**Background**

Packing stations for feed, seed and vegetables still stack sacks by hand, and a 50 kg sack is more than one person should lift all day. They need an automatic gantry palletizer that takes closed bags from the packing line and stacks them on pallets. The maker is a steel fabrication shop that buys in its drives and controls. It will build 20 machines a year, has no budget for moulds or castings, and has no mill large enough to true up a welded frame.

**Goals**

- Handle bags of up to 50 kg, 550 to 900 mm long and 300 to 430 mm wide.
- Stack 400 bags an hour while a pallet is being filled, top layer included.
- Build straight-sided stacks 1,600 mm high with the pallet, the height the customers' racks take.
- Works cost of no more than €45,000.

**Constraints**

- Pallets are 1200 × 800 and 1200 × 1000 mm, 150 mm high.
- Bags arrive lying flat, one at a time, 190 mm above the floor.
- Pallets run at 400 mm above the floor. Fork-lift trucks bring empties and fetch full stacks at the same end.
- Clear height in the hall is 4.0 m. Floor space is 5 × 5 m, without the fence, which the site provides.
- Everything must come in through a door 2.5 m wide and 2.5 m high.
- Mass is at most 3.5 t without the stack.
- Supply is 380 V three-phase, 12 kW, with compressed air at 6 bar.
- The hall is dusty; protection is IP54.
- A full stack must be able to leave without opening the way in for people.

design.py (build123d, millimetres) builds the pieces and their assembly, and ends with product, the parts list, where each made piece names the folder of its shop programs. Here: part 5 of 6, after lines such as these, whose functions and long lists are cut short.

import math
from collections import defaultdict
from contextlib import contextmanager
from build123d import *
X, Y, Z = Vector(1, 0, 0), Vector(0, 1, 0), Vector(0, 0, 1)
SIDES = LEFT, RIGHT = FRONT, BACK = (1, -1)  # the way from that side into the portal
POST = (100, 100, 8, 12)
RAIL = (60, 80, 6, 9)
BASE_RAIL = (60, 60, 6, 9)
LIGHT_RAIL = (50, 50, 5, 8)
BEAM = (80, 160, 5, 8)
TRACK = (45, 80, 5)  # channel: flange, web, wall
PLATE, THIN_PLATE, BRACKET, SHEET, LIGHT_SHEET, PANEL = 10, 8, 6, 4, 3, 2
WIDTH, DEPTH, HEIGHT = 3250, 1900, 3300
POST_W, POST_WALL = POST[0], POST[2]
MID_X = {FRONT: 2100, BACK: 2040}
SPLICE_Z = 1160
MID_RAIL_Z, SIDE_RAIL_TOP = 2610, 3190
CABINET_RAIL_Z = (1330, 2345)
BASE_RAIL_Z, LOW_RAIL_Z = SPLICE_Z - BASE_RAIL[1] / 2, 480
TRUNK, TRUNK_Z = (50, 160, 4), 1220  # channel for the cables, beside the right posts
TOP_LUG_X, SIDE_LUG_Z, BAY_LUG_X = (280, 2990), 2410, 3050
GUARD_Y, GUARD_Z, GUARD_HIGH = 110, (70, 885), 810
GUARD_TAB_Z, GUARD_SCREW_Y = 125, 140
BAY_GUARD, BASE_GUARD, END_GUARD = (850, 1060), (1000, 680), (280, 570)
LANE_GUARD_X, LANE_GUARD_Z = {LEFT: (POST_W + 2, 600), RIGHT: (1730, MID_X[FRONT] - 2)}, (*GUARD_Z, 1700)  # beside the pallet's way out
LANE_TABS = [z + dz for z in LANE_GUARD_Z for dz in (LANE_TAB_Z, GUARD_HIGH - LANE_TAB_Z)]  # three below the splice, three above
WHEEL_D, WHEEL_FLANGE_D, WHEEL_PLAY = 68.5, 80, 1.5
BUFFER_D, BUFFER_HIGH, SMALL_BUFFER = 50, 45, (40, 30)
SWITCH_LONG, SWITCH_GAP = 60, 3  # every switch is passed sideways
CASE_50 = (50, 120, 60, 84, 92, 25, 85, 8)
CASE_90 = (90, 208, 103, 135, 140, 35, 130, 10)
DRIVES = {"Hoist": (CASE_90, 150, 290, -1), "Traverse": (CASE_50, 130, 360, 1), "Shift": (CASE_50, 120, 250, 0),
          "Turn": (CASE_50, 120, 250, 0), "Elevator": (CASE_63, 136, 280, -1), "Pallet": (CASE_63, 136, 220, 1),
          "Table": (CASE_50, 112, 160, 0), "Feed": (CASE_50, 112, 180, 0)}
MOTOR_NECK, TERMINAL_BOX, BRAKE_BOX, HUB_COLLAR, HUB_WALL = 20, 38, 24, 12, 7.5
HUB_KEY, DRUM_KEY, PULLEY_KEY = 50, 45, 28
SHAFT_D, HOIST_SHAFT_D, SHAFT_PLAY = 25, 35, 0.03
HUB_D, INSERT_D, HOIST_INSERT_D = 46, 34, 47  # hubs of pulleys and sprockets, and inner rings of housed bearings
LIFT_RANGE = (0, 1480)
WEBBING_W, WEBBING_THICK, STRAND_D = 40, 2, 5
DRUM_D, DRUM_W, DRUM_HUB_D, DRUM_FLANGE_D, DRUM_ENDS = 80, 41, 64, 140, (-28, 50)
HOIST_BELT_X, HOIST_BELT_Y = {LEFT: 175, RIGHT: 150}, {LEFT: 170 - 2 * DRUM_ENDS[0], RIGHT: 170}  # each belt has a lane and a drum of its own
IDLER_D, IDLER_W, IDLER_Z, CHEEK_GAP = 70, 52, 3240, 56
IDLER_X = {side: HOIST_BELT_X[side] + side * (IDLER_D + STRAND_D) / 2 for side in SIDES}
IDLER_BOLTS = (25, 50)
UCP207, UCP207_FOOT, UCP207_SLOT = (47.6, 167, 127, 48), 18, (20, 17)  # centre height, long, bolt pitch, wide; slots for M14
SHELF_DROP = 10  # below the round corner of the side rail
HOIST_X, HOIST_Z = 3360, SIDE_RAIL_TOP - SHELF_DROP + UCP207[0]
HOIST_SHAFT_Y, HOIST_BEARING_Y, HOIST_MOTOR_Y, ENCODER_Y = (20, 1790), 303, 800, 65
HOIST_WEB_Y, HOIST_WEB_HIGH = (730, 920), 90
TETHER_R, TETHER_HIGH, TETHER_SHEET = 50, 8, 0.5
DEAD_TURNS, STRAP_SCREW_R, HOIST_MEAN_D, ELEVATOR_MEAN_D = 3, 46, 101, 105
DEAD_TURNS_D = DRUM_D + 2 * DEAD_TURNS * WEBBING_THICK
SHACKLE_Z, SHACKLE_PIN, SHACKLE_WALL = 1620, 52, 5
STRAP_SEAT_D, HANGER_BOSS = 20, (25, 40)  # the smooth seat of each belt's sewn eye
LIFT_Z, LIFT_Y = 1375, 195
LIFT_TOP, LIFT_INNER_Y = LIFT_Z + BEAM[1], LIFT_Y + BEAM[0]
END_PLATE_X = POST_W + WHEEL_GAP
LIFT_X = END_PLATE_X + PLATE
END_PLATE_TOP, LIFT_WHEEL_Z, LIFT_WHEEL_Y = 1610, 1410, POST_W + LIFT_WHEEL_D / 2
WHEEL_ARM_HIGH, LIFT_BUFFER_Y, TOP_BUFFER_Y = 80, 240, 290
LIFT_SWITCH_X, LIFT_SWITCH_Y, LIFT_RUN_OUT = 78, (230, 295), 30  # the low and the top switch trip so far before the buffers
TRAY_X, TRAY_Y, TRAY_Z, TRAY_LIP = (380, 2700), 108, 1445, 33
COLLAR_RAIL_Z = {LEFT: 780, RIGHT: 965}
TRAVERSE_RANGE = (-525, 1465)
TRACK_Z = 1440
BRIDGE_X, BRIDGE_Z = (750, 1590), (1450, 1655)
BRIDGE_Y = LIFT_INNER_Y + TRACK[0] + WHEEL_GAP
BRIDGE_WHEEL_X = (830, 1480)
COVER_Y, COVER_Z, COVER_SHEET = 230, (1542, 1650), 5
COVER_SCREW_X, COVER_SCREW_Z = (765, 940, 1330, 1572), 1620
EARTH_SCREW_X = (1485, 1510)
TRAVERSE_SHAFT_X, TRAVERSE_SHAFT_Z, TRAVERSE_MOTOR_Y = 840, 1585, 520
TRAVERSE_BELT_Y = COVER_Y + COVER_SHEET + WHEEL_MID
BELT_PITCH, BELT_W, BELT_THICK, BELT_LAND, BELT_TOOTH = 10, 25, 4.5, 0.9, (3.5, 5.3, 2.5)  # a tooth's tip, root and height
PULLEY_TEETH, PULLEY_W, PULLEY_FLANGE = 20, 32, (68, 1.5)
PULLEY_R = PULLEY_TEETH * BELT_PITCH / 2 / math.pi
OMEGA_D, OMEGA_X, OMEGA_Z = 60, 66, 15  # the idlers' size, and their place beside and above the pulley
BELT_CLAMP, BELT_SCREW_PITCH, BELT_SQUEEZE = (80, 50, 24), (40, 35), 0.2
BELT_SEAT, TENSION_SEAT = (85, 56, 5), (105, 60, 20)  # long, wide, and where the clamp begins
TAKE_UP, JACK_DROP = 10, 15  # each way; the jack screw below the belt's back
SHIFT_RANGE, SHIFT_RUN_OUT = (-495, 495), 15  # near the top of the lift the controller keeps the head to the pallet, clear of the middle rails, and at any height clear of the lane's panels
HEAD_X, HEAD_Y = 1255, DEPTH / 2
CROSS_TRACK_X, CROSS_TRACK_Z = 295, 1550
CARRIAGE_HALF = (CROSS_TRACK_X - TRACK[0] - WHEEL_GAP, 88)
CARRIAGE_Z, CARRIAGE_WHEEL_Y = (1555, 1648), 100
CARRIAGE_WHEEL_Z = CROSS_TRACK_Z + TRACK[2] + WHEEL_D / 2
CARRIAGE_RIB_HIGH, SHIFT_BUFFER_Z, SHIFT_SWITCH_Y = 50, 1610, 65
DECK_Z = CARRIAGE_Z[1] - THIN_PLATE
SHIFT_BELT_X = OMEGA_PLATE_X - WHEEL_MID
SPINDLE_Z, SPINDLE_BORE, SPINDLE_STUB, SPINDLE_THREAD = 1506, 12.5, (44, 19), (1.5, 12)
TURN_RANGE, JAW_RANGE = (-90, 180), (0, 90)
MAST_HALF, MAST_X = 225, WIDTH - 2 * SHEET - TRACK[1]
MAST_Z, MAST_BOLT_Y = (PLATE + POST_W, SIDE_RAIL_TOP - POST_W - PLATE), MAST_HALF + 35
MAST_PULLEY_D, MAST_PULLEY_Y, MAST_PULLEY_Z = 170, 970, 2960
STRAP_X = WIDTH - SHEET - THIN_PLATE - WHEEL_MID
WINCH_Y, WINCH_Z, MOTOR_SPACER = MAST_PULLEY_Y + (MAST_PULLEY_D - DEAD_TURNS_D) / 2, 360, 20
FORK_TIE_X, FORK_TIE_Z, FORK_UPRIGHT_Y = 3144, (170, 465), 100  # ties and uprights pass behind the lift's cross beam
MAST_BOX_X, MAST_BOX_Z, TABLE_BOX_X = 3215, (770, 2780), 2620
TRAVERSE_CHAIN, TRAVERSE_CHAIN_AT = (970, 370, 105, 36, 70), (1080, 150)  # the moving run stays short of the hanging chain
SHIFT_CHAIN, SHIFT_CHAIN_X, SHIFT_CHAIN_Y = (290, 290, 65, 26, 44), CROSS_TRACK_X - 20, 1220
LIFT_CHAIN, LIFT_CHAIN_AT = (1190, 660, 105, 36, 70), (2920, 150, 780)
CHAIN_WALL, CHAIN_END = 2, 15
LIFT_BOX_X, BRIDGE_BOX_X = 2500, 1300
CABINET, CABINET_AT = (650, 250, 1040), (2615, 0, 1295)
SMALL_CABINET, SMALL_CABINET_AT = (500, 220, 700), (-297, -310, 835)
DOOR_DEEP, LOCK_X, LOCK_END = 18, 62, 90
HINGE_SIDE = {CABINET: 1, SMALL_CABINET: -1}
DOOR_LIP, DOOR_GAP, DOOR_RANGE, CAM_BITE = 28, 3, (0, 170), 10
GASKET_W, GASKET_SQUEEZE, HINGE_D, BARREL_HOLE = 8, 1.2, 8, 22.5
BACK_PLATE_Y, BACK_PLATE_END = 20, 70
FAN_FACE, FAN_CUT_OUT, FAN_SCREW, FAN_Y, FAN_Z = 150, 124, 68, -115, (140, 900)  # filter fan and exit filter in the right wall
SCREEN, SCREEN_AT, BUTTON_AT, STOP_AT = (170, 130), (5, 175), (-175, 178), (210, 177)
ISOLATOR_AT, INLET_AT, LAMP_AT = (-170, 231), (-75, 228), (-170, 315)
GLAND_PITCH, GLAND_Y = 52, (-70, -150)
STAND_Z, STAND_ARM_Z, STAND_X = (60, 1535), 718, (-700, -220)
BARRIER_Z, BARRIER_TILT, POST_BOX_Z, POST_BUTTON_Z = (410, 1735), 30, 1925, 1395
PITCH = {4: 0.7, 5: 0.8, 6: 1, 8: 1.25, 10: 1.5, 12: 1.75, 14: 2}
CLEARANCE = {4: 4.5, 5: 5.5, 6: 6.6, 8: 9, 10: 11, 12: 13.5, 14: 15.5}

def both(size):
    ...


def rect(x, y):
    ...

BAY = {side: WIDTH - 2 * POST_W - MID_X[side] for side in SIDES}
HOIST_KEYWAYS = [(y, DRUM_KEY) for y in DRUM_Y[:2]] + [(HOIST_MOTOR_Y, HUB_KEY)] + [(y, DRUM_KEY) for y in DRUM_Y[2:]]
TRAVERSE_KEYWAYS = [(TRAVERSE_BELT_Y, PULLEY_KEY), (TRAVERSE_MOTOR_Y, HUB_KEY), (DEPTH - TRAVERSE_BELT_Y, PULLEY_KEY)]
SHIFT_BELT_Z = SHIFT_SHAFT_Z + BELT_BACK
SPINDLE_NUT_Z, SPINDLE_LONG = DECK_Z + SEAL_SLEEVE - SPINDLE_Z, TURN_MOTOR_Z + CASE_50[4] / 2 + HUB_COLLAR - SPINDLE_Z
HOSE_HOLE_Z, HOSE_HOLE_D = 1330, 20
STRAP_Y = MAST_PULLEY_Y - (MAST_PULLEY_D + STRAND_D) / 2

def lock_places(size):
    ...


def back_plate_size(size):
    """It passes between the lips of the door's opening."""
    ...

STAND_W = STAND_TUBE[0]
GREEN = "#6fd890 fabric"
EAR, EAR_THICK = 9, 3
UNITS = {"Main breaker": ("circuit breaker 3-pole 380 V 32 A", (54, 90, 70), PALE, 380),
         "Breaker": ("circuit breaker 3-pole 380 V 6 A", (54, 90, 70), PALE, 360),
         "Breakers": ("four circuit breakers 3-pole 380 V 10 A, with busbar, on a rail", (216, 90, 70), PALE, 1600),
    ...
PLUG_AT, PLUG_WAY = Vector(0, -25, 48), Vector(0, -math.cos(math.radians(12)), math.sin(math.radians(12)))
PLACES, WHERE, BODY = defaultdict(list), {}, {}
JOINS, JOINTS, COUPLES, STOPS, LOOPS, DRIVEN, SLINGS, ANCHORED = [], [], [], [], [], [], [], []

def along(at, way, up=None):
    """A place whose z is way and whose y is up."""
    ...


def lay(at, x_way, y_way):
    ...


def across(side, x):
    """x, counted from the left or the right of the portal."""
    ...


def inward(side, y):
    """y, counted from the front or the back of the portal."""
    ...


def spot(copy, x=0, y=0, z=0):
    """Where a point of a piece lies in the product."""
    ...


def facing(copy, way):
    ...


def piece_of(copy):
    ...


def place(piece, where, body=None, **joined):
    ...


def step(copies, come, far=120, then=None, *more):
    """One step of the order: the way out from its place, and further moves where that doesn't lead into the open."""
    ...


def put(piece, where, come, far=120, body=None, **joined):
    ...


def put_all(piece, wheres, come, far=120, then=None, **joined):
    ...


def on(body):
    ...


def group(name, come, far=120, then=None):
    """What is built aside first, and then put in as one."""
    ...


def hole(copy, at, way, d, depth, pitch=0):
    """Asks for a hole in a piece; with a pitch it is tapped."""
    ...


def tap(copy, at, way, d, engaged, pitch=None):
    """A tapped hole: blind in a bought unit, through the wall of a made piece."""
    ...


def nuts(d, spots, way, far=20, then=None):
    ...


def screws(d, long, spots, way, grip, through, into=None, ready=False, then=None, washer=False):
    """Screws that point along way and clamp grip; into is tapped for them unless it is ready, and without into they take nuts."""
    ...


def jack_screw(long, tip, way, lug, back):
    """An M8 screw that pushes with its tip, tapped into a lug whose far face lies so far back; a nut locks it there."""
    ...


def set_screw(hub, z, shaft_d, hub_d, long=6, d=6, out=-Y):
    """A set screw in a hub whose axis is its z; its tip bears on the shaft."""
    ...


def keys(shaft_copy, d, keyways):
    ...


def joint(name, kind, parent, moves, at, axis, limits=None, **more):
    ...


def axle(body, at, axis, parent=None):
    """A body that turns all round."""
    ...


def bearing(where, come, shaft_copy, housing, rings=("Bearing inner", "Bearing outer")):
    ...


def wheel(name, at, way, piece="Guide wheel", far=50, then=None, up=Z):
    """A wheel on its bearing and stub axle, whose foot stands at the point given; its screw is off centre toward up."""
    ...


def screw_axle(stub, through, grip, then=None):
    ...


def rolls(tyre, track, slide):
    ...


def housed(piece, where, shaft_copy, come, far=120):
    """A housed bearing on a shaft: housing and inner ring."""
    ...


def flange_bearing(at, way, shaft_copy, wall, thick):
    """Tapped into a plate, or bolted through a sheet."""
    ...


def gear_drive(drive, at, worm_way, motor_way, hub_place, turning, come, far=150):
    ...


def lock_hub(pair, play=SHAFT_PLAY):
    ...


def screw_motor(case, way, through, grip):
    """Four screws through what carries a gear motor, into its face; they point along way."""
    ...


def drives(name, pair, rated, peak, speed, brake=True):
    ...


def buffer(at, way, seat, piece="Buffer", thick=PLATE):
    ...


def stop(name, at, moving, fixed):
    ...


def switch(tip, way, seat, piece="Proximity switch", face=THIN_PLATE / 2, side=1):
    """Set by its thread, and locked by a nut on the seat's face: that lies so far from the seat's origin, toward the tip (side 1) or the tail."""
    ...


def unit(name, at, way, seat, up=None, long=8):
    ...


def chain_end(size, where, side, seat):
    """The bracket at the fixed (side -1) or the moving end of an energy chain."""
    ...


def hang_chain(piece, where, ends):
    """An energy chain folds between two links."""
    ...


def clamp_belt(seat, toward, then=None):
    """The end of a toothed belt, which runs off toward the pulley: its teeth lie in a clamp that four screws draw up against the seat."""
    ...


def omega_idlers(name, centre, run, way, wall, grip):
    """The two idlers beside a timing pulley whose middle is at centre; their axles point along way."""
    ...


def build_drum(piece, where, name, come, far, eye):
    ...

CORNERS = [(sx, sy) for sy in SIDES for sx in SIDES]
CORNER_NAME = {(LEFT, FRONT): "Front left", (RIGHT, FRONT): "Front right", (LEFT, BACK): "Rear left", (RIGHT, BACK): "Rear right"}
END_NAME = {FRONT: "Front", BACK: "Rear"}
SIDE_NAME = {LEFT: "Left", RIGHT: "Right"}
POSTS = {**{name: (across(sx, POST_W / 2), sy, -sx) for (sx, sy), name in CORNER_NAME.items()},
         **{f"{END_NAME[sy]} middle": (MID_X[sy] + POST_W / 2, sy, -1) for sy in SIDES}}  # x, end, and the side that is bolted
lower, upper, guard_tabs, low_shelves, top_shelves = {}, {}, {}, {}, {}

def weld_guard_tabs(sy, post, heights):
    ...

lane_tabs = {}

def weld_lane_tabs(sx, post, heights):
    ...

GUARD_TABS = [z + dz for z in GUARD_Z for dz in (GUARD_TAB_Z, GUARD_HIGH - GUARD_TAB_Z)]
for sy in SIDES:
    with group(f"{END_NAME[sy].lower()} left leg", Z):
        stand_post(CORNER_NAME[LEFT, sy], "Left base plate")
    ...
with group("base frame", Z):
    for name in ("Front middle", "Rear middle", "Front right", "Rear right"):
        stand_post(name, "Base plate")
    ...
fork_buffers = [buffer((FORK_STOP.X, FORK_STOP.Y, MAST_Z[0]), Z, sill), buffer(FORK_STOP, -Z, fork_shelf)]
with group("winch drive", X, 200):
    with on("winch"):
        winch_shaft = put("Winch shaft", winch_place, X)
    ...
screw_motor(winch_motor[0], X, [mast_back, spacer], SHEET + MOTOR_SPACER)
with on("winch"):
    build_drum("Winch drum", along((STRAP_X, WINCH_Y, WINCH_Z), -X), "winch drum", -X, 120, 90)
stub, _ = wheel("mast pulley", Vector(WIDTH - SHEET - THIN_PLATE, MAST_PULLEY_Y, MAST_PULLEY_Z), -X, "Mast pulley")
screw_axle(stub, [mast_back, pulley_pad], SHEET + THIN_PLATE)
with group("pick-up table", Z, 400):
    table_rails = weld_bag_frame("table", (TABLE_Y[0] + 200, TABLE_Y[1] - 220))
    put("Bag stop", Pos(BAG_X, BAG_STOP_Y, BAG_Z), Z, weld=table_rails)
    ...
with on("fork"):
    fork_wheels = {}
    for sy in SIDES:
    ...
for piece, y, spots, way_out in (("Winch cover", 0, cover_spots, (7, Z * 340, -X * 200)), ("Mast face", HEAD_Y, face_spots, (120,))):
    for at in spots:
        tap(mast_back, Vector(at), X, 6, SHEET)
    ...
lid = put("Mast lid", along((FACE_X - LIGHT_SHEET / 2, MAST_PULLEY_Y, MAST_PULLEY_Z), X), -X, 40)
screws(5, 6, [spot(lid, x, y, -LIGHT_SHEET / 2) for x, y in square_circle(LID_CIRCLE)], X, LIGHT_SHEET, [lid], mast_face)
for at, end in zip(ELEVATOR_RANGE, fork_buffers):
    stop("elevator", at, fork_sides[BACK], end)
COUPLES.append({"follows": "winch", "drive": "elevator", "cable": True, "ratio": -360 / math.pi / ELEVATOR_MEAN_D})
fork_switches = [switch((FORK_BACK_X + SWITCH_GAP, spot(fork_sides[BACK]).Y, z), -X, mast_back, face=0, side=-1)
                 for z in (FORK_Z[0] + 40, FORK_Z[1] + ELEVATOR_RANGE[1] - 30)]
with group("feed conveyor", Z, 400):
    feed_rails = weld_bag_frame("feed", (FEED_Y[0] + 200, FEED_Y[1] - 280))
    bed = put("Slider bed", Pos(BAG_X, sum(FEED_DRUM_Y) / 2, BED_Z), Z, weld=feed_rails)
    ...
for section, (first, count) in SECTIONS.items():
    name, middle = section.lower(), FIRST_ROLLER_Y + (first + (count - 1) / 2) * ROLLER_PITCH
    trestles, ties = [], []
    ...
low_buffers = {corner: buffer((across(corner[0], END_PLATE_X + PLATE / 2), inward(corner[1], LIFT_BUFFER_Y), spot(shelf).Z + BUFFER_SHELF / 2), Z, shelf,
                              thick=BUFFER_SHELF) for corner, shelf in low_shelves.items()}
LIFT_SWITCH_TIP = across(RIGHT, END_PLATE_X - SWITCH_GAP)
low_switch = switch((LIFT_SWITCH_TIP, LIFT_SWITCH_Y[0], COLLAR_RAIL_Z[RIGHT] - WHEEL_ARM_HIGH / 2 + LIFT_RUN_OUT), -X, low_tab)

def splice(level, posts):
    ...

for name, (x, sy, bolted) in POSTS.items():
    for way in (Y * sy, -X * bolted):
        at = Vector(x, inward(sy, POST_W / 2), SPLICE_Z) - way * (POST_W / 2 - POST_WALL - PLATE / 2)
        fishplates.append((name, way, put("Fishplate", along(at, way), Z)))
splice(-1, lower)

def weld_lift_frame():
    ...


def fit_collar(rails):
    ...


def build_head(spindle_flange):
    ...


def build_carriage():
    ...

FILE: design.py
# The lift frame, with all that rides on it, is lowered between the legs
with on("lift frame"), group("lift", Z, 2700):
    (cross_beams, bridge_tracks, end_plates, hanger_lugs, traverse_seats, wheel_arms, collar_rails, chain_tray, lift_chain_tab,
     traverse_tabs, front_beam) = weld_lift_frame()
    stack_sensors = fit_collar(collar_rails)
    lift_box = unit("Junction box", (LIFT_BOX_X, LIFT_Y + BEAM[0] / 2, LIFT_Z), -Z, front_beam, X)
    lift_wheels = []
    for (sx, sy), end in end_plates.items():
        for carrier, z, posts in ((end, LIFT_WHEEL_Z, upper), (wheel_arms[sx, sy], COLLAR_RAIL_Z[sx], lower)):
            stub, tyre = wheel(f"lift wheel {len(lift_wheels) + 1}", Vector(across(sx, END_PLATE_X), inward(sy, LIFT_WHEEL_Y), z), -X * sx, "Lift wheel")
            screw_axle(stub, [carrier], PLATE)
            lift_wheels.append((tyre, posts, CORNER_NAME[sx, sy]))
    traverse_buffers = {(sx, sy): buffer((across(sx, LIFT_X + BEAM[0]), inward(sy, BRIDGE_Y + 15), TRACK_Z + 40), X * sx, cross_beams[sx])
                        for sx, sy in CORNERS}
    traverse_switches = [switch((spot(tab).X, DEPTH - BRIDGE_Y - PLATE / 2, BRIDGE_Z[0] - SWITCH_GAP), Z, tab) for tab in traverse_tabs]

    with on("bridge"):
        bridge_wheels = {}
        for sy in SIDES:
            for x in BRIDGE_WHEEL_X:
                bridge_wheels[sy, x] = wheel(f"bridge wheel {len(bridge_wheels) + 1}",
                                             Vector(x, inward(sy, BRIDGE_Y), TRACK_Z + TRACK[2] + WHEEL_D / 2), -Y * sy, far=-50, up=X)
                rolls(bridge_wheels[sy, x][1], bridge_tracks[sy], "traverse")
        with group("bridge", Z, 250):
            bridge_plates = {sy: put("Bridge plate", lay((0, inward(sy, BRIDGE_Y + PLATE / 2), 0), X, Z), Z) for sy in SIDES}
            cross_tracks = {sx: put(f"{SIDE_NAME[sx]} cross track",
                                    along((HEAD_X - sx * CROSS_TRACK_X, inward(-sx, BRIDGE_Y + PLATE), CROSS_TRACK_Z + TRACK[1] / 2), -Y * sx, X * sx), Z,
                                    weld=list(bridge_plates.values())) for sx in SIDES}
            traverse_plate = put("Traverse motor plate", lay((TRAVERSE_SHAFT_X, TRAVERSE_MOTOR_Y + (CASE_50[4] + THIN_PLATE) / 2, TRAVERSE_SHAFT_Z), X, Z), -X,
                                 weld=[cross_tracks[LEFT]])
            shift_seats = [put(piece, lay((SHIFT_BELT_X, inward(sy, BRIDGE_Y), SHIFT_BELT_Z + THIN_PLATE / 2), -Y * sy, X * sy), -Y * sy, weld=[bridge_plates[sy]])
                           for sy, piece in zip(SIDES, ("Belt seat", "Tension seat"))]
            shift_tabs = [put("Switch tab", lay((HEAD_X - CARRIAGE_HALF[0] + THIN_PLATE / 2, inward(sy, BRIDGE_Y + PLATE), CARRIAGE_Z[0] - 55), Y * sy, X),
                              Y * sy, weld=[end])
                          for sy, end in bridge_plates.items()]
            shift_buffers = [buffer((HEAD_X, inward(sy, BRIDGE_Y + PLATE), SHIFT_BUFFER_Z), Y * sy, end, "Small buffer") for sy, end in bridge_plates.items()]
            shift_switches = [switch(spot(tab, SHIFT_SWITCH_Y) + Z * (55 - SWITCH_GAP), Z, tab) for tab in shift_tabs]
            traverse_place = along((TRAVERSE_SHAFT_X, 0, TRAVERSE_SHAFT_Z), Y)
            hub_place = traverse_place * Pos(0, 0, TRAVERSE_MOTOR_Y)
            traverse_motor = gear_drive("Traverse", hub_place.position, X, Z, hub_place, "traverse shaft", Z)
            screw_motor(traverse_motor[0], -Y, [traverse_plate], THIN_PLATE)
            with on("traverse shaft"), group("traverse shaft", -Y, 1450):
                traverse_shaft = put("Traverse shaft", traverse_place, Z)
                keys(traverse_shaft, SHAFT_D, TRAVERSE_KEYWAYS[1:2])
            lock_hub(traverse_motor)
            axle("traverse shaft", hub_place.position, Y)
            covers, traverse_pulleys = {}, {}
            for sy, keyway in zip(SIDES, TRAVERSE_KEYWAYS[::2]):
                centre = Vector(TRAVERSE_SHAFT_X, inward(sy, TRAVERSE_BELT_Y), TRAVERSE_SHAFT_Z)
                flange_bearing(Vector(centre.X, inward(sy, BRIDGE_Y), centre.Z), -Y * sy, traverse_shaft, bridge_plates[sy], PLATE)
                keys(traverse_shaft, SHAFT_D, [keyway])
                traverse_pulleys[sy] = put("Timing pulley", along(centre, -Y * sy), -Y * sy, 60, "traverse shaft")
                set_screw(traverse_pulleys[sy], PULLEY_W / 2 + 6, SHAFT_D - SHAFT_PLAY, HUB_D, 10, out=X)
                with group(f"{END_NAME[sy].lower()} bridge cover", -Y * sy):
                    covers[sy] = put(f"{END_NAME[sy]} bridge cover", Pos(BRIDGE_X[0], inward(sy, COVER_Y), COVER_Z[0]), Z)
                    if sy == FRONT:
                        tow_at = (TRAVERSE_CHAIN_AT[0] + TRAVERSE_CHAIN[1] - CHAIN_END, TRAVERSE_CHAIN_AT[1], COVER_Z[1] + COVER_SHEET / 2)
                        tow_plate = put("Tow plate", Pos(tow_at), Z, weld=[covers[sy]])
                        screws(5, 6, [(x, COVER_Y, COVER_SCREW_Z) for x in EARTH_SCREW_X], Y, 0, [], covers[sy])
                    omega_idlers(f"{END_NAME[sy].lower()} traverse", centre, X, Y * sy, covers[sy], COVER_SHEET)
                screws(8, 16, [(x, inward(sy, BRIDGE_Y + PLATE), COVER_SCREW_Z) for x in COVER_SCREW_X], -Y * sy, PLATE, [bridge_plates[sy]], covers[sy])
        bridge_box = unit("Junction box", (BRIDGE_BOX_X, (COVER_Y + BRIDGE_Y) / 2, COVER_Z[1]), Z, covers[FRONT], X)
        for (sy, x), (stub, _) in bridge_wheels.items():
            screw_axle(stub, [bridge_plates[sy]], PLATE, X * math.copysign(150, x - HEAD_X))
        chain_place = lay((HEAD_X + SHIFT_CHAIN_X, SHIFT_CHAIN_Y, CROSS_TRACK_Z + TRACK[1] + SHIFT_CHAIN[2] + SHIFT_CHAIN[3] / 2), -Y, Z)
        fixed_end = chain_end(SHIFT_CHAIN, chain_place, -1, cross_tracks[RIGHT])

        with on("carriage"):
            carriage_wheels = []
            for sx in SIDES:
                for y in both(2 * CARRIAGE_WHEEL_Y):
                    at = Vector(HEAD_X - sx * CARRIAGE_HALF[0], HEAD_Y + y, CARRIAGE_WHEEL_Z)
                    carriage_wheels.append(wheel(f"carriage wheel {len(carriage_wheels) + 1}", at, -X * sx, far=-50, up=Y * math.copysign(1, y)))
                    rolls(carriage_wheels[-1][1], cross_tracks[sx], "shift")
            carriage, carriage_ribs, shift_tow_arm, shift_motor, shift_pulley, turn_motor, spindle_flange, carriage_box = build_carriage()
            for stub, _ in carriage_wheels:
                screw_axle(stub, [carriage], THIN_PLATE, -Z * 300)
            with on("head"):
                head_plate, cylinders, jaw_valve = build_head(spindle_flange)

        # The shift belt is tensioned at the rear, where a jack screw pushes its clamp outward
        shift_clamps = [clamp_belt(seat, Y * sy) for sy, seat in zip(SIDES, shift_seats)]
        jack_screw(50, spot(shift_clamps[1][0], BELT_CLAMP[0], 0, -JACK_DROP), Y, bridge_plates[BACK], TENSION_SEAT[2] + PLATE)
        shift_chain = hang_chain("Shift chain", chain_place, [fixed_end, chain_end(SHIFT_CHAIN, chain_place, 1, shift_tow_arm)])

    # Each traverse belt is tensioned at the right, where a screw through the end plate draws its clamp
    traverse_clamps = {(sx, sy): clamp_belt(seat, X * sx) for (sx, sy), seat in traverse_seats.items()}
    for sy in SIDES:
        clamp, reach = traverse_clamps[RIGHT, sy][0], TENSION_SEAT[2] + PLATE
        tap(clamp, spot(clamp, z=-JACK_DROP), -X, 8, 50 - reach + TAKE_UP)
        screws(8, 50, [spot(clamp, -reach, 0, -JACK_DROP)], -X, reach, [end_plates[RIGHT, sy]], clamp, True)
    chain_place = lay((*TRAVERSE_CHAIN_AT, TRAY_Z + TRAVERSE_CHAIN[2] + TRAVERSE_CHAIN[3] / 2), X, Z)
    traverse_chain = hang_chain("Traverse chain", chain_place, [chain_end(TRAVERSE_CHAIN, chain_place, *end) for end in ((-1, chain_tray), (1, tow_plate))])

    for (sx, sy), lug in hanger_lugs.items():
        at = Vector(across(sx, HOIST_BELT_X[sx]), inward(sy, HOIST_BELT_Y[sx]), SHACKLE_Z)
        long, thread_long, top_z = (80, HANGER_BOSS[1], LIFT_TOP + HANGER_BOSS[1]) if sx == LEFT else (120, PLATE, spot(lug).Z + PLATE / 2)
        top = Vector(at.X, at.Y, top_z)
        tap(lug, top, -Z, 12, thread_long)
        with group(f"{CORNER_NAME[sx, sy].lower()} shackle", Z, 40):
            shackle = put("Belt shackle", Pos(at), Z)
            screws(12, long, [at + Z * SHACKLE_WALL], -Z, SHACKLE_WALL, [shackle])
            put("Nut M12", Pos(top), -Z, 40)
        put("Strap sleeve", along(at + Z * SHACKLE_PIN, Y), Z, 40)
        screws(10, 70, [at + Z * SHACKLE_PIN - Y * sy * (DRUM_W / 2 + SHACKLE_WALL)], Y * sy, DRUM_W + 2 * SHACKLE_WALL, [shackle])

joint("traverse", "slide", "lift frame", "bridge", (HEAD_X, HEAD_Y, TRACK_Z + TRACK[1] / 2), X, TRAVERSE_RANGE)
joint("shift", "slide", "bridge", "carriage", (HEAD_X, HEAD_Y, CROSS_TRACK_Z + TRACK[1] / 2), Y, SHIFT_RANGE)
joint("turn", "hinge", "carriage", "head", (HEAD_X, HEAD_Y, DECK_Z), Z, TURN_RANGE)
for sx, far, near, rib, end in zip(SIDES, TRAVERSE_RANGE, SHIFT_RANGE, carriage_ribs, shift_buffers):
    stop("traverse", far, bridge_plates[FRONT], traverse_buffers[sx, FRONT])
    stop("shift", near, rib, end)
DEGREES_A_MM = 360 / (PULLEY_TEETH * BELT_PITCH)
for name, sense in (("traverse", -1), ("shift", 1)):
    COUPLES.append({"follows": f"{name} shaft", "drive": name, "cable": True, "ratio": sense * DEGREES_A_MM})
drives("traverse", traverse_motor, 520, 940, 1240)
drives("shift", shift_motor, 485, 870, 620)
drives("turn", turn_motor, 75, 130, 168)

# The upper portal is one weldment, set down on the fishplates
with group("upper portal", Z, 2200):
    top_rails, middle_rails, bay_rails, trunking = {}, {}, {}, {}
    for sy in SIDES:
        end, y = END_NAME[sy], inward(sy, POST_W / 2)
        top_rails[sy] = put("Top rail", along((POST_W / 2, y, HEIGHT - POST_W / 2), X), Z)
        for sx in SIDES:
            upper[CORNER_NAME[sx, sy]] = put(f"{CORNER_NAME[sx, sy]} post", along((across(sx, POST_W / 2), y, SPLICE_Z), Z, X * sx),
                                             -X * sx, weld=[top_rails[sy]])
        left, right = (upper[CORNER_NAME[sx, sy]] for sx in SIDES)
        middle = upper[f"{end} middle"] = put(f"{end} middle post", Pos(MID_X[sy] + POST_W / 2, y, SPLICE_Z), -Z, weld=[top_rails[sy]])
        middle_rails[sy] = put(f"{end} middle rail", along((POST_W, inward(sy, RAIL[0] / 2), MID_RAIL_Z), X), -Y * sy, weld=[left, middle])
        bay_start = Vector(MID_X[sy] + POST_W, inward(sy, LIGHT_RAIL[0] / 2))
        high_rail = put(f"{end} upper bay rail", along(bay_start + Z * CABINET_RAIL_Z[1], X), -Y * sy, weld=[middle, right])
        trunking[sy] = put("Trunking", lay((WIDTH - POST_W - TRUNK[1] / 2, inward(sy, 0), TRUNK_Z), X * sy, Y * sy), -Y * sy, weld=[right, high_rail])
        bay_rails[sy] = put(f"{end} lower bay rail", along(bay_start + Z * CABINET_RAIL_Z[0], X), -Y * sy, weld=[middle, trunking[sy]]), high_rail
        put_all("Lifting lug", [lay((x, inward(sy, -PLATE / 2), HEIGHT), X, Z) for x in TOP_LUG_X], -Y * sy, weld=[top_rails[sy]])
        put("Lashing lug", lay((POST_W, inward(sy, 20), SIDE_LUG_Z), Z, X), X, weld=[left])
        weld_guard_tabs(sy, left, GUARD_TABS[-1:])
        if sy == FRONT:
            weld_lane_tabs(LEFT, left, LANE_TABS[3:])
            weld_lane_tabs(RIGHT, middle, LANE_TABS[3:])
    put("Lashing lug", lay((BAY_LUG_X, DEPTH - LIGHT_RAIL[0] / 2, CABINET_RAIL_Z[1] + LIGHT_RAIL[1] / 2), X, Z), Z, weld=[bay_rails[BACK][1]])
    side_rails = {sx: put(f"{SIDE_NAME[sx]} top rail", along((across(sx, POST_W / 2), POST_W, SIDE_RAIL_TOP - POST_W / 2), Y), -X * sx,
                          weld=[upper[CORNER_NAME[sx, sy]] for sy in SIDES]) for sx in SIDES}
    put("Left middle rail", along((RAIL[0] / 2, POST_W, MID_RAIL_Z), Y), -X, weld=[upper[CORNER_NAME[LEFT, sy]] for sy in SIDES])
    TOP_STOP_Z = END_PLATE_TOP + LIFT_RANGE[1] + BUFFER_HIGH
    for sx, sy in CORNERS:
        top_shelves[sx, sy] = put("Top buffer shelf", lay((across(sx, POST_W), inward(sy, TOP_BUFFER_Y), TOP_STOP_Z + PLATE / 2), X * sx, Y * sy),
                                  X * sx, weld=[side_rails[sx]])
    top_tab = put("Top switch tab", lay((across(RIGHT, LIFT_SWITCH_X), LIFT_SWITCH_Y[1], SIDE_RAIL_TOP - POST_W), -Z, Y), -Z, weld=[side_rails[RIGHT]])
    bearing_shelves = {}
    for sy in SIDES:
        y = inward(sy, HOIST_BEARING_Y)
        bearing_shelves[sy] = put("Bearing shelf", Pos(WIDTH, y, SIDE_RAIL_TOP - PLATE / 2 - SHELF_DROP), X, weld=[side_rails[RIGHT]])
        put("Shelf gusset", lay((WIDTH, y + sy * 22, SIDE_RAIL_TOP - PLATE - SHELF_DROP), X, Z), X, weld=[side_rails[RIGHT], bearing_shelves[sy]])
    hoist_plate = put("Hoist motor plate", lay((HOIST_X, HOIST_MOTOR_Y + (CASE_90[4] + PLATE) / 2, HOIST_Z), X, Z), X, weld=[side_rails[RIGHT]])
    put("Hoist web", lay((WIDTH - POST_W + POST[3] + THIN_PLATE / 2, HOIST_WEB_Y[0], SIDE_RAIL_TOP), Y, Z), Z, weld=[side_rails[RIGHT]])
    chain_x, _, chain_z = LIFT_CHAIN_AT
    anchor_at = (chain_x + LIFT_CHAIN[2] + (LIFT_CHAIN[3] + BRACKET) / 2, SHEET, chain_z + LIFT_CHAIN[0] - CHAIN_END)
    chain_anchor = put("Lift chain anchor", lay(anchor_at, Y, Z), Y, weld=[trunking[FRONT]])
splice(1, upper)
screws(10, 20, [spot(mast_cap, 0, y, -PLATE / 2) for y in both(2 * MAST_BOLT_Y)], Z, PLATE, [mast_cap], side_rails[RIGHT])

joint("lift", "slide", "frame", "lift frame", (WIDTH / 2, HEAD_Y, LIFT_WHEEL_Z), Z, LIFT_RANGE)
for tyre, posts, name in lift_wheels:
    rolls(tyre, posts[name], "lift")
top_buffers = {corner: buffer(spot(shelf, 28) - Z * PLATE / 2, -Z, shelf) for corner, shelf in top_shelves.items()}
top_switch = switch((LIFT_SWITCH_TIP, LIFT_SWITCH_Y[1], TOP_STOP_Z - BUFFER_HIGH - LIFT_RUN_OUT), -X, top_tab)
stop("lift", LIFT_RANGE[0], wheel_arms[LEFT, FRONT], low_buffers[LEFT, FRONT])
stop("lift", LIFT_RANGE[1], end_plates[LEFT, FRONT], top_buffers[LEFT, FRONT])
chain_place = lay(LIFT_CHAIN_AT, Z, -X)
lift_chain = hang_chain("Lift chain", chain_place, [chain_end(LIFT_CHAIN, chain_place, *end) for end in ((-1, chain_anchor), (1, lift_chain_tab))])

# The hoist: each of the four belts winds alone on a drum of its own, so all take up the same length
for sx, sy in CORNERS:
    name, y = f"{CORNER_NAME[sx, sy].lower()} idler", inward(sy, HOIST_BELT_Y[sx])
    centre = Vector(across(sx, IDLER_X[sx]), y, IDLER_Z)
    with group(f"{name} block", Z, 80):
        base = put("Idler base", Pos(across(sx, POST_W / 2), y, SIDE_RAIL_TOP + THIN_PLATE / 2), Z)
        cheeks = put_all(f"{SIDE_NAME[sx]} idler cheek", [lay(centre + Y * dy, X * sx, Z) for dy in both(CHEEK_GAP + BRACKET)], Z, weld=[base])
        with group(name, Z):
            idler = put("Hoist idler", along(centre, Y), Z, body=name)
            for s in SIDES:
                where = along(centre - Y * s * CHEEK_GAP / 2, Y * s)
                bush = place("Idler bush", where)
                bearing(where * Pos(0, 0, (CHEEK_GAP - IDLER_W) / 2), -Y * s, bush, idler)
                step([bush], -Y * s, 40)
        screws(10, 80, [centre - Y * sy * (CHEEK_GAP / 2 + BRACKET)], Y * sy, CHEEK_GAP + 2 * BRACKET, cheeks)
    screws(10, 120, [spot(base, x, dy, THIN_PLATE / 2) for x, dy in rect(both(2 * IDLER_BOLTS[0]), both(2 * IDLER_BOLTS[1]))], -Z,
           THIN_PLATE + POST_W, [base, side_rails[sx]])
    axle(name, centre, Y)
hoist_place = along((HOIST_X, 0, HOIST_Z), Y)
hoist_motor = gear_drive("Hoist", (HOIST_X, HOIST_MOTOR_Y, HOIST_Z), X, -Z, hoist_place * Pos(0, 0, HOIST_MOTOR_Y), "hoist shaft", X, 250)
screw_motor(hoist_motor[0], -Y, [hoist_plate], PLATE)
with on("hoist shaft"), group("hoist shaft", -Y, 1800):
    hoist_shaft = put("Hoist shaft", hoist_place, Z)
    keys(hoist_shaft, HOIST_SHAFT_D, HOIST_KEYWAYS[2:3])
lock_hub(hoist_motor)
for sy in SIDES:
    housing, inner = housed("Pillow block", along((HOIST_X, inward(sy, HOIST_BEARING_Y), HOIST_Z), Y * sy), hoist_shaft, -Y * sy, 320)
    screws(14, 50, [spot(housing, x, UCP207_FOOT - UCP207[0]) for x in both(UCP207[2])], -Z, UCP207_FOOT + PLATE, [bearing_shelves[sy]], washer=True)
    set_screw(inner, 20, HOIST_SHAFT_D - SHAFT_PLAY, HOIST_INSERT_D, 8, 8, Y)
    for sx in SIDES:  # back to back, with their anchor screws out of line
        y = inward(sy, HOIST_BELT_Y[sx])
        keys(hoist_shaft, HOIST_SHAFT_D, [(y, DRUM_KEY)])
        with on("hoist shaft"):
            build_drum("Hoist drum", along((HOIST_X, y, HOIST_Z), Y * sx * sy), f"{CORNER_NAME[sx, sy].lower()} hoist drum", -Y * sy, 260,
                       -90 - 45 * sy * (sx == LEFT))
encoder_bracket = put("Encoder bracket", Pos(HOIST_X, ENCODER_Y + TETHER_HIGH, HOIST_Z), -Y, 80)

screws(8, 16, [spot(encoder_bracket, WIDTH - HOIST_X + BRACKET, -30, z) for z in (-58, -36)], -X, BRACKET, [encoder_bracket], upper["Front right"])
with group("encoder", -Y, 60):
    where = along((HOIST_X, ENCODER_Y, HOIST_Z), -Y)
    encoder = place("Encoder", where), place("Encoder rotor", where, "hoist shaft")
    step(encoder, -Y, 60)
    tether = put("Encoder tether", where, Y, 20)
    screws(4, 6, [spot(tether, x, 0, -TETHER_SHEET) for x in both(68)], -Y, TETHER_SHEET, [tether], encoder[0])
screws(4, 16, [spot(tether, 0, y) for y in both(2 * TETHER_R)], Y, TETHER_HIGH, [tether], encoder_bracket)
set_screw(encoder[1], 37, HOIST_SHAFT_D - SHAFT_PLAY, HOIST_INSERT_D, out=Y)
axle("hoist shaft", hoist_place.position, Y)
COUPLES.append({"follows": "hoist shaft", "drive": "lift", "cable": True, "ratio": 360 / math.pi / HOIST_MEAN_D})
drives("lift", hoist_motor, 7000, 12000, 148)

# Perforated guards
for z in GUARD_Z:
    guard = put("Side guard", along((POST[3], HEAD_Y, z + GUARD_HIGH / 2), X), -X)
    for (sy, height), tab in guard_tabs.items():
        if z < height < z + GUARD_HIGH:
            screws(8, 12, [(POST[3] - LIGHT_SHEET, inward(sy, GUARD_SCREW_Y), height)], X, LIGHT_SHEET, [guard], tab)
for piece, size, x, seats in (("Bay guard", BAY_GUARD, MID_X[BACK] + POST_W + BAY_GUARD[0] / 2, bay_rails[BACK]),
                              ("Base guard", BASE_GUARD, MID_X[BACK] + POST_W + BAY[BACK] / 2, (base_rails[BACK, LOW_RAIL_Z], base_rails[BACK, BASE_RAIL_Z]))):
    guard = put(piece, along((x, DEPTH + LIGHT_SHEET / 2, (spot(seats[0]).Z + spot(seats[1]).Z) / 2), Y), Y)
    for rail in seats:
        screws(6, 10, [(x + dx, DEPTH + LIGHT_SHEET, spot(rail).Z) for dx in both(size[0] - 120)], -Y, LIGHT_SHEET, [guard], rail)
guard = put("End guard", along((WIDTH + LIGHT_SHEET / 2, DEPTH - END_GUARD[0] / 2, LOW_RAIL_Z + END_GUARD[1] / 2), X), X)
screws(6, 10, [spot(guard, END_GUARD[0] / 2 - 25, z, LIGHT_SHEET / 2) for z in (-230, 0, 230)], -X, LIGHT_SHEET, [guard], lower["Rear right"])

# Plain guards close the portal beside the pallet's way out
for sx, ends in LANE_GUARD_X.items():
    for z in LANE_GUARD_Z:
        piece = "Left lane guard" if sx == LEFT else "Notched lane guard" if z == LANE_GUARD_Z[0] else "Right lane guard"
        guard = put(piece, along((sum(ends) / 2, POST[3], z + GUARD_HIGH / 2), Y), -Y)
        for (side, height), tab in lane_tabs.items():
            if side == sx and z < height < z + GUARD_HIGH:
                screws(8, 12, [(spot(tab, GUARD_SCREW_Y - POST_W).X, POST[3] - LIGHT_SHEET, height)], Y, LIGHT_SHEET, [guard], tab)


def build_cabinet(kind, size, where, units, glands, fittings=None):
    """Welds an enclosure, and fits its glands and the back plate with all its units."""
    wide, deep, high = size
    name = lambda piece: f"{kind}{piece}".capitalize()
    shell = put(name("cabinet shell"), where, Z)
    out, right = facing(shell, -Y), facing(shell, X)
    floor = put(name("cabinet floor"), where * Pos(0, 0, SHEET / 2), -Z, weld=[shell])
    roof = put(name("cabinet roof"), where * Pos(0, 0, high - PANEL / 2), Z, weld=[shell])
    corners = rect(*(both(span - 30) for span in back_plate_size(size)))
    bosses = put_all("Plate boss", [along(spot(shell, x, -PANEL, high / 2 + z), out) for x, z in corners], out, deep, weld=[shell])
    lugs = put_all("Cabinet lug", [along(spot(shell, x, -SHEET / 2, high), out) for x in both(wide - 120)], Z, 40, weld=[roof]) if fittings else []
    fitted = defaultdict(list)
    with group(f"{kind}back plate", out, deep):
        back = put(name("back plate"), along(spot(shell, 0, -BACK_PLATE_Y - PANEL / 2, high / 2), out), out)
        for unit_name, x, z in units:
            fitted[unit_name].append(unit(unit_name, spot(shell, x, -BACK_PLATE_Y - PANEL, z), out, back, right if unit_name.endswith(("strip", "duct")) else Z))
    for one in bosses:
        hole(one, spot(one, z=BACK_PLATE_Y - PANEL), -out, 6, BACK_PLATE_Y - PANEL, PITCH[6])
    screws(6, 10, [spot(one, z=BACK_PLATE_Y) for one in bosses], -out, PANEL, [back], bosses[0], True)
    spots = [spot(shell, (k // 2 - (glands / 2 - 1) / 2) * GLAND_PITCH, GLAND_Y[k % 2]) for k in range(glands)]
    for at in spots:
        tap(floor, at, Z, 25, 10, 1.5)
    fitted["Gland"] = put_all("Gland", [along(at, -Z) for at in spots], -Z, 20)
    if fittings:
        fittings(shell, fitted)
    return shell, lugs, fitted


def hang_door(kind, size, shell, fitted, fittings=None):
    """The door comes in off centre, so that its cams pass the lip, and is then screwed to its hinges."""
    wide, deep, high = size
    side, name, cams = HINGE_SIDE[size], f"{kind}cabinet door", []
    out, right = facing(shell, -Y), facing(shell, X * side)
    with on(name), group(name, right, CAM_BITE + 2, out * 120):
        door = put(name.capitalize(), WHERE[shell] * Pos(0, -deep, 0), out)
        put(f"{kind}door gasket".capitalize(), along(spot(door, 0, DOOR_DEEP - DOOR_GAP, high / 2), -out), -out, glue=[door])
        for x, z in lock_places(size):
            where, body = along(spot(door, x, 0, z), out, -Z * side), f"{name} lock {len(cams) + 1}"
            lock = [place("Door lock", where), place("Lock spindle", where, body)]
            step(lock, out, 30)
            put("Button nut", along(spot(door, x, PANEL, z), -out), -out, 30)
            put("Lock cam", where, -out, 20, body)
            joint(body, "hinge", name, body, where.position, out, (0, 90), holds_by=lock)
            cams.append(body)
        if fittings:
            fittings(door, fitted)
    for z in both(high - 240):
        where = along(spot(shell, side * wide / 2, DOOR_DEEP - deep, high / 2 + z), right, Z * side)
        halves = place("Hinge flap", where, name), place("Hinge leaf", where)
        step(halves, right, 30)
        for half, x, seat in zip(halves, (-10, 24), (door, shell)):
            screws(4, 6, [spot(half, x, y, EAR_THICK) for y in both(36)], -right, EAR_THICK, [half], seat)
    joint(name, "hinge", "frame", name, spot(halves[0], z=HINGE_D / 2 + 0.5), Z * side, DOOR_RANGE, after=dict.fromkeys(cams, 90), holds_by="hand")


def side_fittings(shell, fitted):
    for piece, at, half in (("Isolator", ISOLATOR_AT, 25), ("Mains inlet", INLET_AT, 38)):
        fitted[piece].append(put(piece, along(spot(shell, -CABINET[0] / 2, *at), -X), -X, 70))
        screws(4, 8, [spot(fitted[piece][0], x, y, -PANEL) for x, y in ((-25, -half), (25, half))], -X, PANEL, [shell], fitted[piece][0], then=X * 100 - Y * 40)
    fitted["Mains lamp"].append(put("Mains lamp", along(spot(shell, -CABINET[0] / 2, *LAMP_AT), -X), -X, 40))
    put("Button nut", along(spot(shell, PANEL - CABINET[0] / 2, *LAMP_AT), X), X, 120)
    for piece, z in zip(("Filter fan", "Exit filter"), FAN_Z):
        fitted[piece].append(put(piece, along(spot(shell, CABINET[0] / 2, FAN_Y, z), X), X, 70))
        screws(4, 8, [spot(fitted[piece][0], x, y, -PANEL) for x, y in ((0, -FAN_SCREW), (0, FAN_SCREW))], X, PANEL, [shell],
               fitted[piece][0], then=-X * 50 - Y * 150)
    inlet = fitted["Mains inlet"][0]
    fitted["Mains plug"].append(put("Mains plug", along(spot(inlet, *PLUG_AT), facing(inlet, PLUG_WAY), Y), facing(inlet, PLUG_WAY), 40, press=[inlet]))


def door_fittings(door, fitted):
    screen = put("Touch panel", along(spot(door, SCREEN_AT[0], 0, SCREEN_AT[1]), -Y), -Y, 50)
    screws(4, 8, [spot(screen, x, y, -PANEL) for x, y in rect(both(SCREEN[0] - 16), both(SCREEN[1] - 20))], -Y, PANEL, [door], screen)
    fitted["Touch panel"].append(screen)
    for piece, (x, z) in (("Start button", BUTTON_AT), ("Stop button", STOP_AT)):
        fitted[piece].append(put(piece, along(spot(door, x, 0, z), -Y), -Y, 40))
        put("Button nut", along(spot(door, x, PANEL, z), Y), Y, 40)


# The control cabinet
INVERTERS, INVERTER_PITCH = ["Small inverter"] * 5 + ["Inverter"] * 2, 76  # feed, table, turn, shift, traverse; elevator, hoist
CABINET_UNITS = [*((name, x, 865) for name, x in (("Main breaker", -245), ("Breaker", -187), ("Contactor", -132), ("Contactor", -80), ("Power supply", -20),
                                                  ("Safety relay", 42), ("Braking resistor", 110), ("Braking resistor", 175), ("Braking resistor", 240))),
                 *(("Breakers", x, 700) for x in both(230)),
                 *((name, INVERTER_PITCH * (k - len(INVERTERS) // 2), 520) for k, name in enumerate(INVERTERS)),
                 ("Controller", -110, 305), ("Brake relays", 150, 305), ("Terminal strip", 0, 165), *(("Wire duct", 0, z) for z in (395, 215))]
with group("control cabinet", -Y):
    cabinet, cabinet_lugs, inside = build_cabinet("", CABINET, Pos(CABINET_AT), CABINET_UNITS, 16, side_fittings)
for lug in cabinet_lugs:
    screws(8, 12, [spot(lug, 0, 16, SHEET / 2)], Y, SHEET, [lug], bay_rails[FRONT][1])
screws(8, 12, [spot(cabinet, x, -PANEL, CABINET_RAIL_Z[0] - CABINET_AT[2]) for x in both(440)], Y, PANEL, [cabinet], bay_rails[FRONT][0])
hang_door("", CABINET, cabinet, inside, door_fittings)

# The pallet conveyor's cabinet on its stand
with group("stand", Z):
    uprights, bases = [], []
    stand_x = SMALL_CABINET_AT[0] + STAND_W / 2
    for y in (SMALL_CABINET_AT[1] + dy for dy in both(SMALL_CABINET[0] - STAND_W)):
        bases.append(put("Stand base", along((STAND_X[0], y, STAND_Z[0] + STAND_W / 2), X), Z))
        uprights.append(put("Stand upright", Pos(stand_x, y, STAND_Z[0] + STAND_W), Z, weld=bases[-1:]))
        prop = put("Stand prop", Pos(STAND_X[0] + STAND_W / 2, y, STAND_Z[0] + STAND_W), Z, weld=bases[-1:])
        put("Stand arm", along((STAND_X[0], y, STAND_ARM_Z), X), Z, weld=[uprights[-1], prop])
    stand_rails = put_all("Stand rail", [along((stand_x, spot(uprights[0]).Y + STAND_W / 2, z), Y)
                                         for z in (SMALL_CABINET_AT[2] + 40, SMALL_CABINET_AT[2] + SMALL_CABINET[2] - 40, STAND_ARM_Z)], X, weld=uprights)
    for base in bases:
        feet = [spot(base, 0, -STAND_W / 2, x) for x in (60, STAND_X[1] - STAND_X[0] - 22)]
        for at in feet:
            hole(base, at, Z, CLEARANCE[12], STAND_W)
            with group(f"levelling foot {len(PLACES['Levelling foot']) + 1}", -Z, 140):
                ANCHORED.append(put("Levelling foot", Pos(at.X, at.Y, 0), Z))
                put("Nut M12", along(at, -Z), Z, 150)
        nuts(12, [at + Z * STAND_W for at in feet], Z, 110)
SMALL_UNITS = [*((name, x, z) for name, z in (("Breaker", 540), ("Small inverter", 370)) for x in both(100)), ("Bus coupler", 140, 540),
               ("Short terminal strip", 0, 165)]
with group("conveyor cabinet", -X):
    small_cabinet, _, small_inside = build_cabinet("small ", SMALL_CABINET, Pos(SMALL_CABINET_AT) * Rot(0, 0, -90), SMALL_UNITS, 4)
for rail in stand_rails[:2]:
    screws(5, 8, [(SMALL_CABINET_AT[0] - PANEL, SMALL_CABINET_AT[1] + y, spot(rail).Z) for y in both(280)], X, PANEL, [small_cabinet], rail)
hang_door("small ", SMALL_CABINET, small_cabinet, small_inside)

# What the front posts carry
left_post = upper["Front left"]
post_box = unit("Post box", (POST_W / 2, 0, POST_BOX_Z), -Y, left_post)
post_buttons = []
for piece, at, way in (("Reset button", (POST_W / 2, 0, POST_BUTTON_Z), -Y), ("Stop button", (0, POST_W / 2, POST_BUTTON_Z), -X)):
    post_buttons.append(unit("Button box", at, way, left_post))
    face = spot(post_buttons[-1], z=UNITS["Button box"][1][2])
    tap(post_buttons[-1], face, -way, 22, 30, 1.5)
    put(piece, along(face, way), way, 40)
barriers = {}
for name, lean in (("Front left", 1), ("Front middle", -1)):
    for z, posts, sense in zip(BARRIER_Z, (lower, upper), SIDES):
        barriers[name, z] = unit("Light barrier", (POSTS[name][0], 0, z), -Y, posts[name], Z.rotate(Axis.Y, -lean * sense * BARRIER_TILT))
mast_boxes = [unit("Terminal box", (MAST_BOX_X, HEAD_Y - MAST_HALF - SHEET, z), -Y, mast_back, long=6) for z in MAST_BOX_Z]
table_box = unit("Junction box", (TABLE_BOX_X, DEPTH - BASE_RAIL[0], LOW_RAIL_Z), -Y, base_rails[BACK, LOW_RAIL_Z], X)
air_unit = unit("Air unit", (WIDTH, POST_W / 2, 860), X, lower["Front right"])
unit("Post duct", (WIDTH - POST_W, 40, 390), -X, lower["Front right"])
CLIP_X = (46, MID_X[FRONT] + POST_W / 2)
for seat, way, spots in ((left_post, Z, [(CLIP_X[0], z) for z in (2050, 2390, 2560)] + [(20, z) for z in (1620, 1310)]),
                         (lower["Front left"], Z, [(20, z) for z in (1000, 770, 540)]),
                         (middle_rails[FRONT], X, [(x, MID_RAIL_Z) for x in (135, 480, 900, 1300, 1740, 2060)]),
                         (upper["Front middle"], Z, [(CLIP_X[1], z) for z in (2540, 2200, 1850, 1500)])):
    put_all("Cable clip", [along((x, 0, z), -Y, way) for x, z in spots], -Y, 20, glue=[seat])


CABLES = []


def cable(d, finish, *points):
    CABLES.append({"d": d, "finish": finish, "through": [[body, [round(v, 1) for v in at], [round(v, 3) for v in way.normalized()]]
                                                         for body, at, way in points]})


def flat_belt(points, wide_way, wide=WEBBING_W, thick=STRAND_D, finish=GREEN):
    # Strands side by side, of which the middle one is held on the drum or pulley that pulls
    strands = wide // STRAND_D
    for k in range(strands):
        aside = wide_way * STRAND_D * (k - (strands - 1) / 2)
        cable(thick, finish, *[(pulls[0] if pulls and k == strands // 2 else body, Vector(at) + aside, way) for body, at, way, *pulls in points])


def omega_belt(ends, body, pulley, run):
    """A toothed belt 25 T10 from clamp to clamp, under the idlers and over the pulley."""
    centre, idler_r, pulley_r = spot(pulley), (OMEGA_D + BELT_THICK) / 2, PULLEY_R + BELT_THICK / 2 - BELT_LAND
    wrap = math.asin((pulley_r + idler_r) / math.hypot(OMEGA_X, OMEGA_Z)) - math.atan2(OMEGA_Z, OMEGA_X)
    halves = []
    for side, end in zip((-1, 1), ends):
        idler, out = centre + run * side * OMEGA_X + Z * OMEGA_Z, run * side * math.sin(wrap) + Z * math.cos(wrap)
        halves.append([(BODY[end], spot(end, BELT_CLAMP[0], 0, -BELT_THICK / 2), run), (body, idler - Z * idler_r, run),
                       (body, idler - out * idler_r, run * math.cos(wrap) - Z * side * math.sin(wrap))])
    flat_belt([*halves[0], (body, centre + Z * pulley_r, run, BODY[pulley]), *halves[1][::-1]], run.cross(Z), BELT_W, BELT_THICK, "#f2f2ee plastic")


for sy, pulley in traverse_pulleys.items():
    omega_belt([traverse_clamps[sx, sy][1] for sx in SIDES], "bridge", pulley, X)
omega_belt([end for _, end in shift_clamps], "carriage", shift_pulley, Y)


def wrap(centre, radius, start, end, steps=2):
    """Points and headings of a quarter turn round a wheel, from one direction to the other."""
    turns = (math.pi / 2 * k / steps for k in range(steps + 1))
    return [("frame", Vector(centre) + (start * math.cos(a) + end * math.sin(a)) * radius, end * math.cos(a) - start * math.sin(a)) for a in turns]


COIL_R, IDLER_R, PULLEY_WRAP_R = (DEAD_TURNS_D + STRAND_D) / 2, (IDLER_D + STRAND_D) / 2, MAST_PULLEY_Y - STRAP_Y
EYE_R = (STRAP_SEAT_D + STRAND_D) / 2
for sx, sy in CORNERS:
    y = inward(sy, HOIST_BELT_Y[sx])
    *run, end = wrap((HOIST_X, y, HOIST_Z), COIL_R, Z, X)
    flat_belt([("lift frame", (across(sx, HOIST_BELT_X[sx]), y, SHACKLE_Z + SHACKLE_PIN + EYE_R), Z),
               *wrap((across(sx, IDLER_X[sx]), y, IDLER_Z), IDLER_R, -X, Z), *run, (*end, "hoist shaft")], Y)
top = (STRAP_X, MAST_PULLEY_Y, MAST_PULLEY_Z)
*run, end = wrap((STRAP_X, WINCH_Y, WINCH_Z), COIL_R, Y, -Z)
flat_belt([("fork", (STRAP_X, STRAP_Y, FORK_TIE_Z[1] + EYE_R), Z), *wrap(top, PULLEY_WRAP_R, -Y, Z, 3), *wrap(top, PULLEY_WRAP_R, Z, Y, 3)[1:],
           *run, (*end, "winch")], X, finish="#202226 fabric")

# Supply rails
#   380 V, three phases, 32 A: inlet -> isolator -> main breaker -> two safety contactors in series -> eight breakers of 10 A:
#     one for each of the seven inverters, and one for the link to the conveyor cabinet, where each of two inverters has a breaker of 6 A
#   380 V, 6 A, ahead of the contactors: main breaker -> control breaker -> power supply, mains lamp
#   24 V, 10 A: power supply -> controller, touch panel, safety relay, brake relays, field-bus boxes and coupler, sensors, valves, cabinet fan
#   Air, 6 bar: air unit with dump valve -> three energy chains -> hollow spindle -> jaw valve -> two cylinders
#   Earth: a core of every 380 V cable, from the terminal strips' earth bars
# Motors, each on an inverter of its own (hoist and elevator 5.5 A, the others 2.3 A, 150% for a minute), by a screened cable of four cores
#   hoist 1.5 kW 3.6 A; elevator 1.1 kW 2.6 A; table 0.18 kW; feed 0.25 kW: from the control cabinet, along the frame
#   traverse 0.75 kW 1.9 A; shift and turn 0.37 kW 1 A: from the control cabinet, through the energy chains
#   stacking and discharge conveyor 0.75 kW 2 A: from the conveyor cabinet's terminals; the bus coupler there starts and stops them
#   The inverters of hoist, elevator and traverse each have a braking resistor
# Brakes (24 V, 1 A, held open) and encoders
#   hoist, elevator: brake relays, and the controller's encoder inputs
#   traverse: the bridge's box; shift, turn: the carriage's box. The boxes' output supply comes through the brake relays
# Inputs
#   controller: lift switches, elevator switches by the mast's boxes, near bag sensors, pressure switch, start button
#   field bus, from box to box: traverse limit and slow-down switches and collar sensors (lift frame), shift switches (bridge),
#     reed switches and jaw valve (carriage), far bag sensors (table), pallet sensors and the slow and stop sensors of the stacking place (conveyor)
#   safety relay: both stop buttons, reset button, light barriers, the gate of the site's fence, and the two muting sensors on cores of their own.
#     Its first output feeds the coils of both contactors. Its second releases the safe torque off of the control cabinet's seven inverters,
#     and without it the brakes drop and the air is dumped. A full pallet that covers the muting sensors in the outward order,
#     while the controller calls for discharge, mutes the barriers until it has left them, for 20 s at most; the reset button, held, overrides
#     them for the first output alone, so that only the pallet conveyor has power
POWER, SIGNAL, HOSE = "black rubber", "#b8bcc0 plastic", "#2890e0 plastic"


def lead(d, finish, *route, radius=None):
    """A cable by its corners, which are rounded. A body's name stands before the corners that move with it."""
    corners, body = [], "frame"
    for item in route:
        body = item if isinstance(item, str) else body
        corners += [] if isinstance(item, str) else [(body, Vector(item))]
    points = []
    runs = [to - at for (_, at), (_, to) in zip(corners, corners[1:])]
    bends = [0, *(min(radius or 4 * d, 0.48 * before.length, 0.48 * after.length) for before, after in zip(runs, runs[1:])), 0]
    for k, run in enumerate(runs):
        (body, at), (next_body, to), way = corners[k], corners[k + 1], run.normalized()
        points += [(body, at + way * bends[k], way), (next_body, to - way * bends[k + 1], way)]
    cable(d, finish, *points)


def into(copy, at, way, off=25):
    """The last two corners of a cable that ends at a point of a piece, coming from way."""
    return [spot(copy, *(Vector(at) + way * off)), spot(copy, *at)]


def socket(copy, x, end=-1, depth=None):
    """Into the foot (end -1) or the head of a unit."""
    _, high, deep = UNITS[piece_of(copy)][1]
    return into(copy, (x, end * high / 2, depth or deep / 2), Y * end)


def terminal(pair, brake=False, flank=0):
    """Into the lid of a motor's terminal box or brake box, or into one of its flanks."""
    (worm, long, *_), d, motor, side = DRIVES[piece_of(pair[0]).split()[0]]
    up, out, half = (motor - 55, BRAKE_BOX, 28) if brake else (0.225 * motor, TERMINAL_BOX, 42)
    lid, aside = (Z * side, X * flank) if side else (X, Z * flank)
    return into(pair[0], Vector(worm, long / 2 + MOTOR_NECK + up) + lid * (d / 2 + out - 12 * abs(flank)) + aside * half, aside if flank else lid, 35)


def tail(switch_copy):
    return into(switch_copy, (0, 0, -SWITCH_LONG), -Z)


def gland(k, drop, x=0, fitted=inside):
    """From the terminals, out through a gland and down."""
    at, (strip,) = spot(fitted["Gland"][k]) + X * x, fitted["Terminal strip"] or fitted["Short terminal strip"]
    wide, _, deep = UNITS[piece_of(strip)][1]
    start = spot(strip, 0, (at - spot(strip)).dot(facing(strip, Y)), deep / 2) - Z * wide / 2
    return [start, start - Z * 32, at + Z * 60, at + Z * 10, at - Z * 40, (at.X, at.Y, drop)]


def through_chain(chain, size, lane, bodies):
    fixed, moving, radius, *_ = size
    bend = [Vector(0, -radius / math.cos(math.pi / 12), lane).rotate(Axis.Z, -15 - 30 * k) for k in range(6)]
    return [bodies[0], *(spot(chain, fixed + x, -radius, lane) for x in (25, -10)), *(spot(chain, *at) for at in bend), bodies[1],
            *(spot(chain, moving + x, radius, lane) for x in (-10, 25))]


def slack(k, drop, x=0):
    """Out of a gland, and round a hanging loop toward the right post."""
    start = gland(k, drop, x)
    x, y, _ = start[-1]
    return [*start, (x / 2 + 1500, y - 20, drop), (x / 2 + 1510, y / 2 - 10, 1140)]


def to_lift_frame(k):
    """Lane k: up the trunking, and through the hanging chain."""
    x, lane = 3062 + 14 * k, 24 - 12 * k
    y = LIFT_CHAIN_AT[1] - lane
    return [(x, -35, 1150), (x, 27, 1195), (x, 27, 1260), (x, 27, 2060), (x, 27, 2130), (LIFT_CHAIN_AT[0] + LIFT_CHAIN[2], y, 2130),
            *through_chain(lift_chain, LIFT_CHAIN, lane, ("frame", "lift frame")), (2790, y, 1510), (2720, y, 1510)]


def to_bridge(k):
    lane = 24 - 12 * k
    y = TRAVERSE_CHAIN_AT[1] - lane
    return [(2640, y, 1463), *through_chain(traverse_chain, TRAVERSE_CHAIN, lane, ("lift frame", "bridge"))[:-1], (1535 - 10 * k, y, 1673),
            (1535 - 10 * k, 300 - 12 * k, 1673)]


def to_carriage(k):
    lane = 10 * k - 15
    x = HEAD_X + SHIFT_CHAIN_X + lane
    return [(x, 380, 1673), (x, 450, 1643), *through_chain(shift_chain, SHIFT_CHAIN, lane, ("bridge", "carriage")), (x - 30, 860 + 10 * k, 1775)]


# What rides on the lift frame
lead(10, POWER, *slack(15, 900), *to_lift_frame(4), *to_bridge(4), (1420, 256, 1676), *socket(bridge_box, 28, 1), radius=130)
lead(9, POWER, *slack(14, 830), *to_lift_frame(3), *to_bridge(3), *to_carriage(0), (1445, 850, 1720), *socket(carriage_box, 38), radius=130)
lead(9, POWER, *slack(13, 770), *to_lift_frame(2), *to_bridge(2), *to_carriage(1), (1435, 850, 1730), *socket(carriage_box, 27), radius=130)
lead(10, POWER, *slack(12, 720), *to_lift_frame(1)[:-1], (2745, 138, 1500), (2745, 138, 1350), (2640, 215, 1349), *socket(lift_box, 20, 1), radius=130)
lead(10, POWER, "lift frame", *socket(lift_box, 36, 1)[::-1], (2720, 170, 1349), (2720, 150, 1480), *to_bridge(1), (1420, 306, 1676),
     *socket(bridge_box, -24, 1))
lead(9, POWER, "bridge", *socket(bridge_box, -38, 1)[::-1], (1440, 322, 1676), *to_carriage(2), (1425, 850, 1740), *socket(carriage_box, 16))
lead(9, SIGNAL, "bridge", *socket(bridge_box, 34)[::-1], (1070, 290, 1745), (967, 320, 1765), *terminal(traverse_motor, flank=1), radius=80)
lead(9, SIGNAL, "carriage", *socket(carriage_box, -38)[::-1], (1340, 830, 1820), *terminal(shift_motor, flank=-1), radius=80)
lead(9, SIGNAL, "carriage", *socket(carriage_box, -16, 1, 40)[::-1], (1384, 1023, 1804), *terminal(turn_motor, flank=1), radius=80)
spindle_top, spindle_hole = Vector(HEAD_X, HEAD_Y, SPINDLE_Z + SPINDLE_LONG + 70), Vector(HEAD_X, HEAD_Y, HOSE_HOLE_Z)
lead(8, HOSE, *socket(air_unit, 22, 1)[::-1], (3290, -40, 1040), (3050, -150, 1030), (2840, -150, 1140), (3120, -150, 1050), (3320, -150, 1100),
     (3230, -150, 1230), (2980, -110, 1270), *to_lift_frame(0),
     *to_bridge(0), *to_carriage(3),
     (1400, 900, 1850), spindle_top - X * 2, "head", spindle_hole - X * 2 + Z * 20, spindle_hole - X * 2, spindle_hole - X * 2 - Y * 60,
     *socket(jaw_valve, -13, 1), radius=110)
lead(4, POWER, "carriage", *socket(carriage_box, -30, 1)[::-1], (1370, 1020, 1830), spindle_top + X * 4, "head", spindle_hole + X * 4,
     spindle_hole + X * 4 - Y * 60, *socket(jaw_valve, 13, 1))
lead(6, SIGNAL, "bridge", *socket(bridge_box, 20)[::-1], (1070, 300, 1760), (975, 325, 1800), (965, 420, 1930), *terminal(traverse_motor, True, 1), radius=80)
lead(6, SIGNAL, "carriage", *socket(carriage_box, -24)[::-1], (1350, 840, 1800), *terminal(shift_motor, True, -1))
lead(6, SIGNAL, "carriage", *socket(carriage_box, 30, 1)[::-1], (1440, 1150, 1700), *terminal(turn_motor, True))
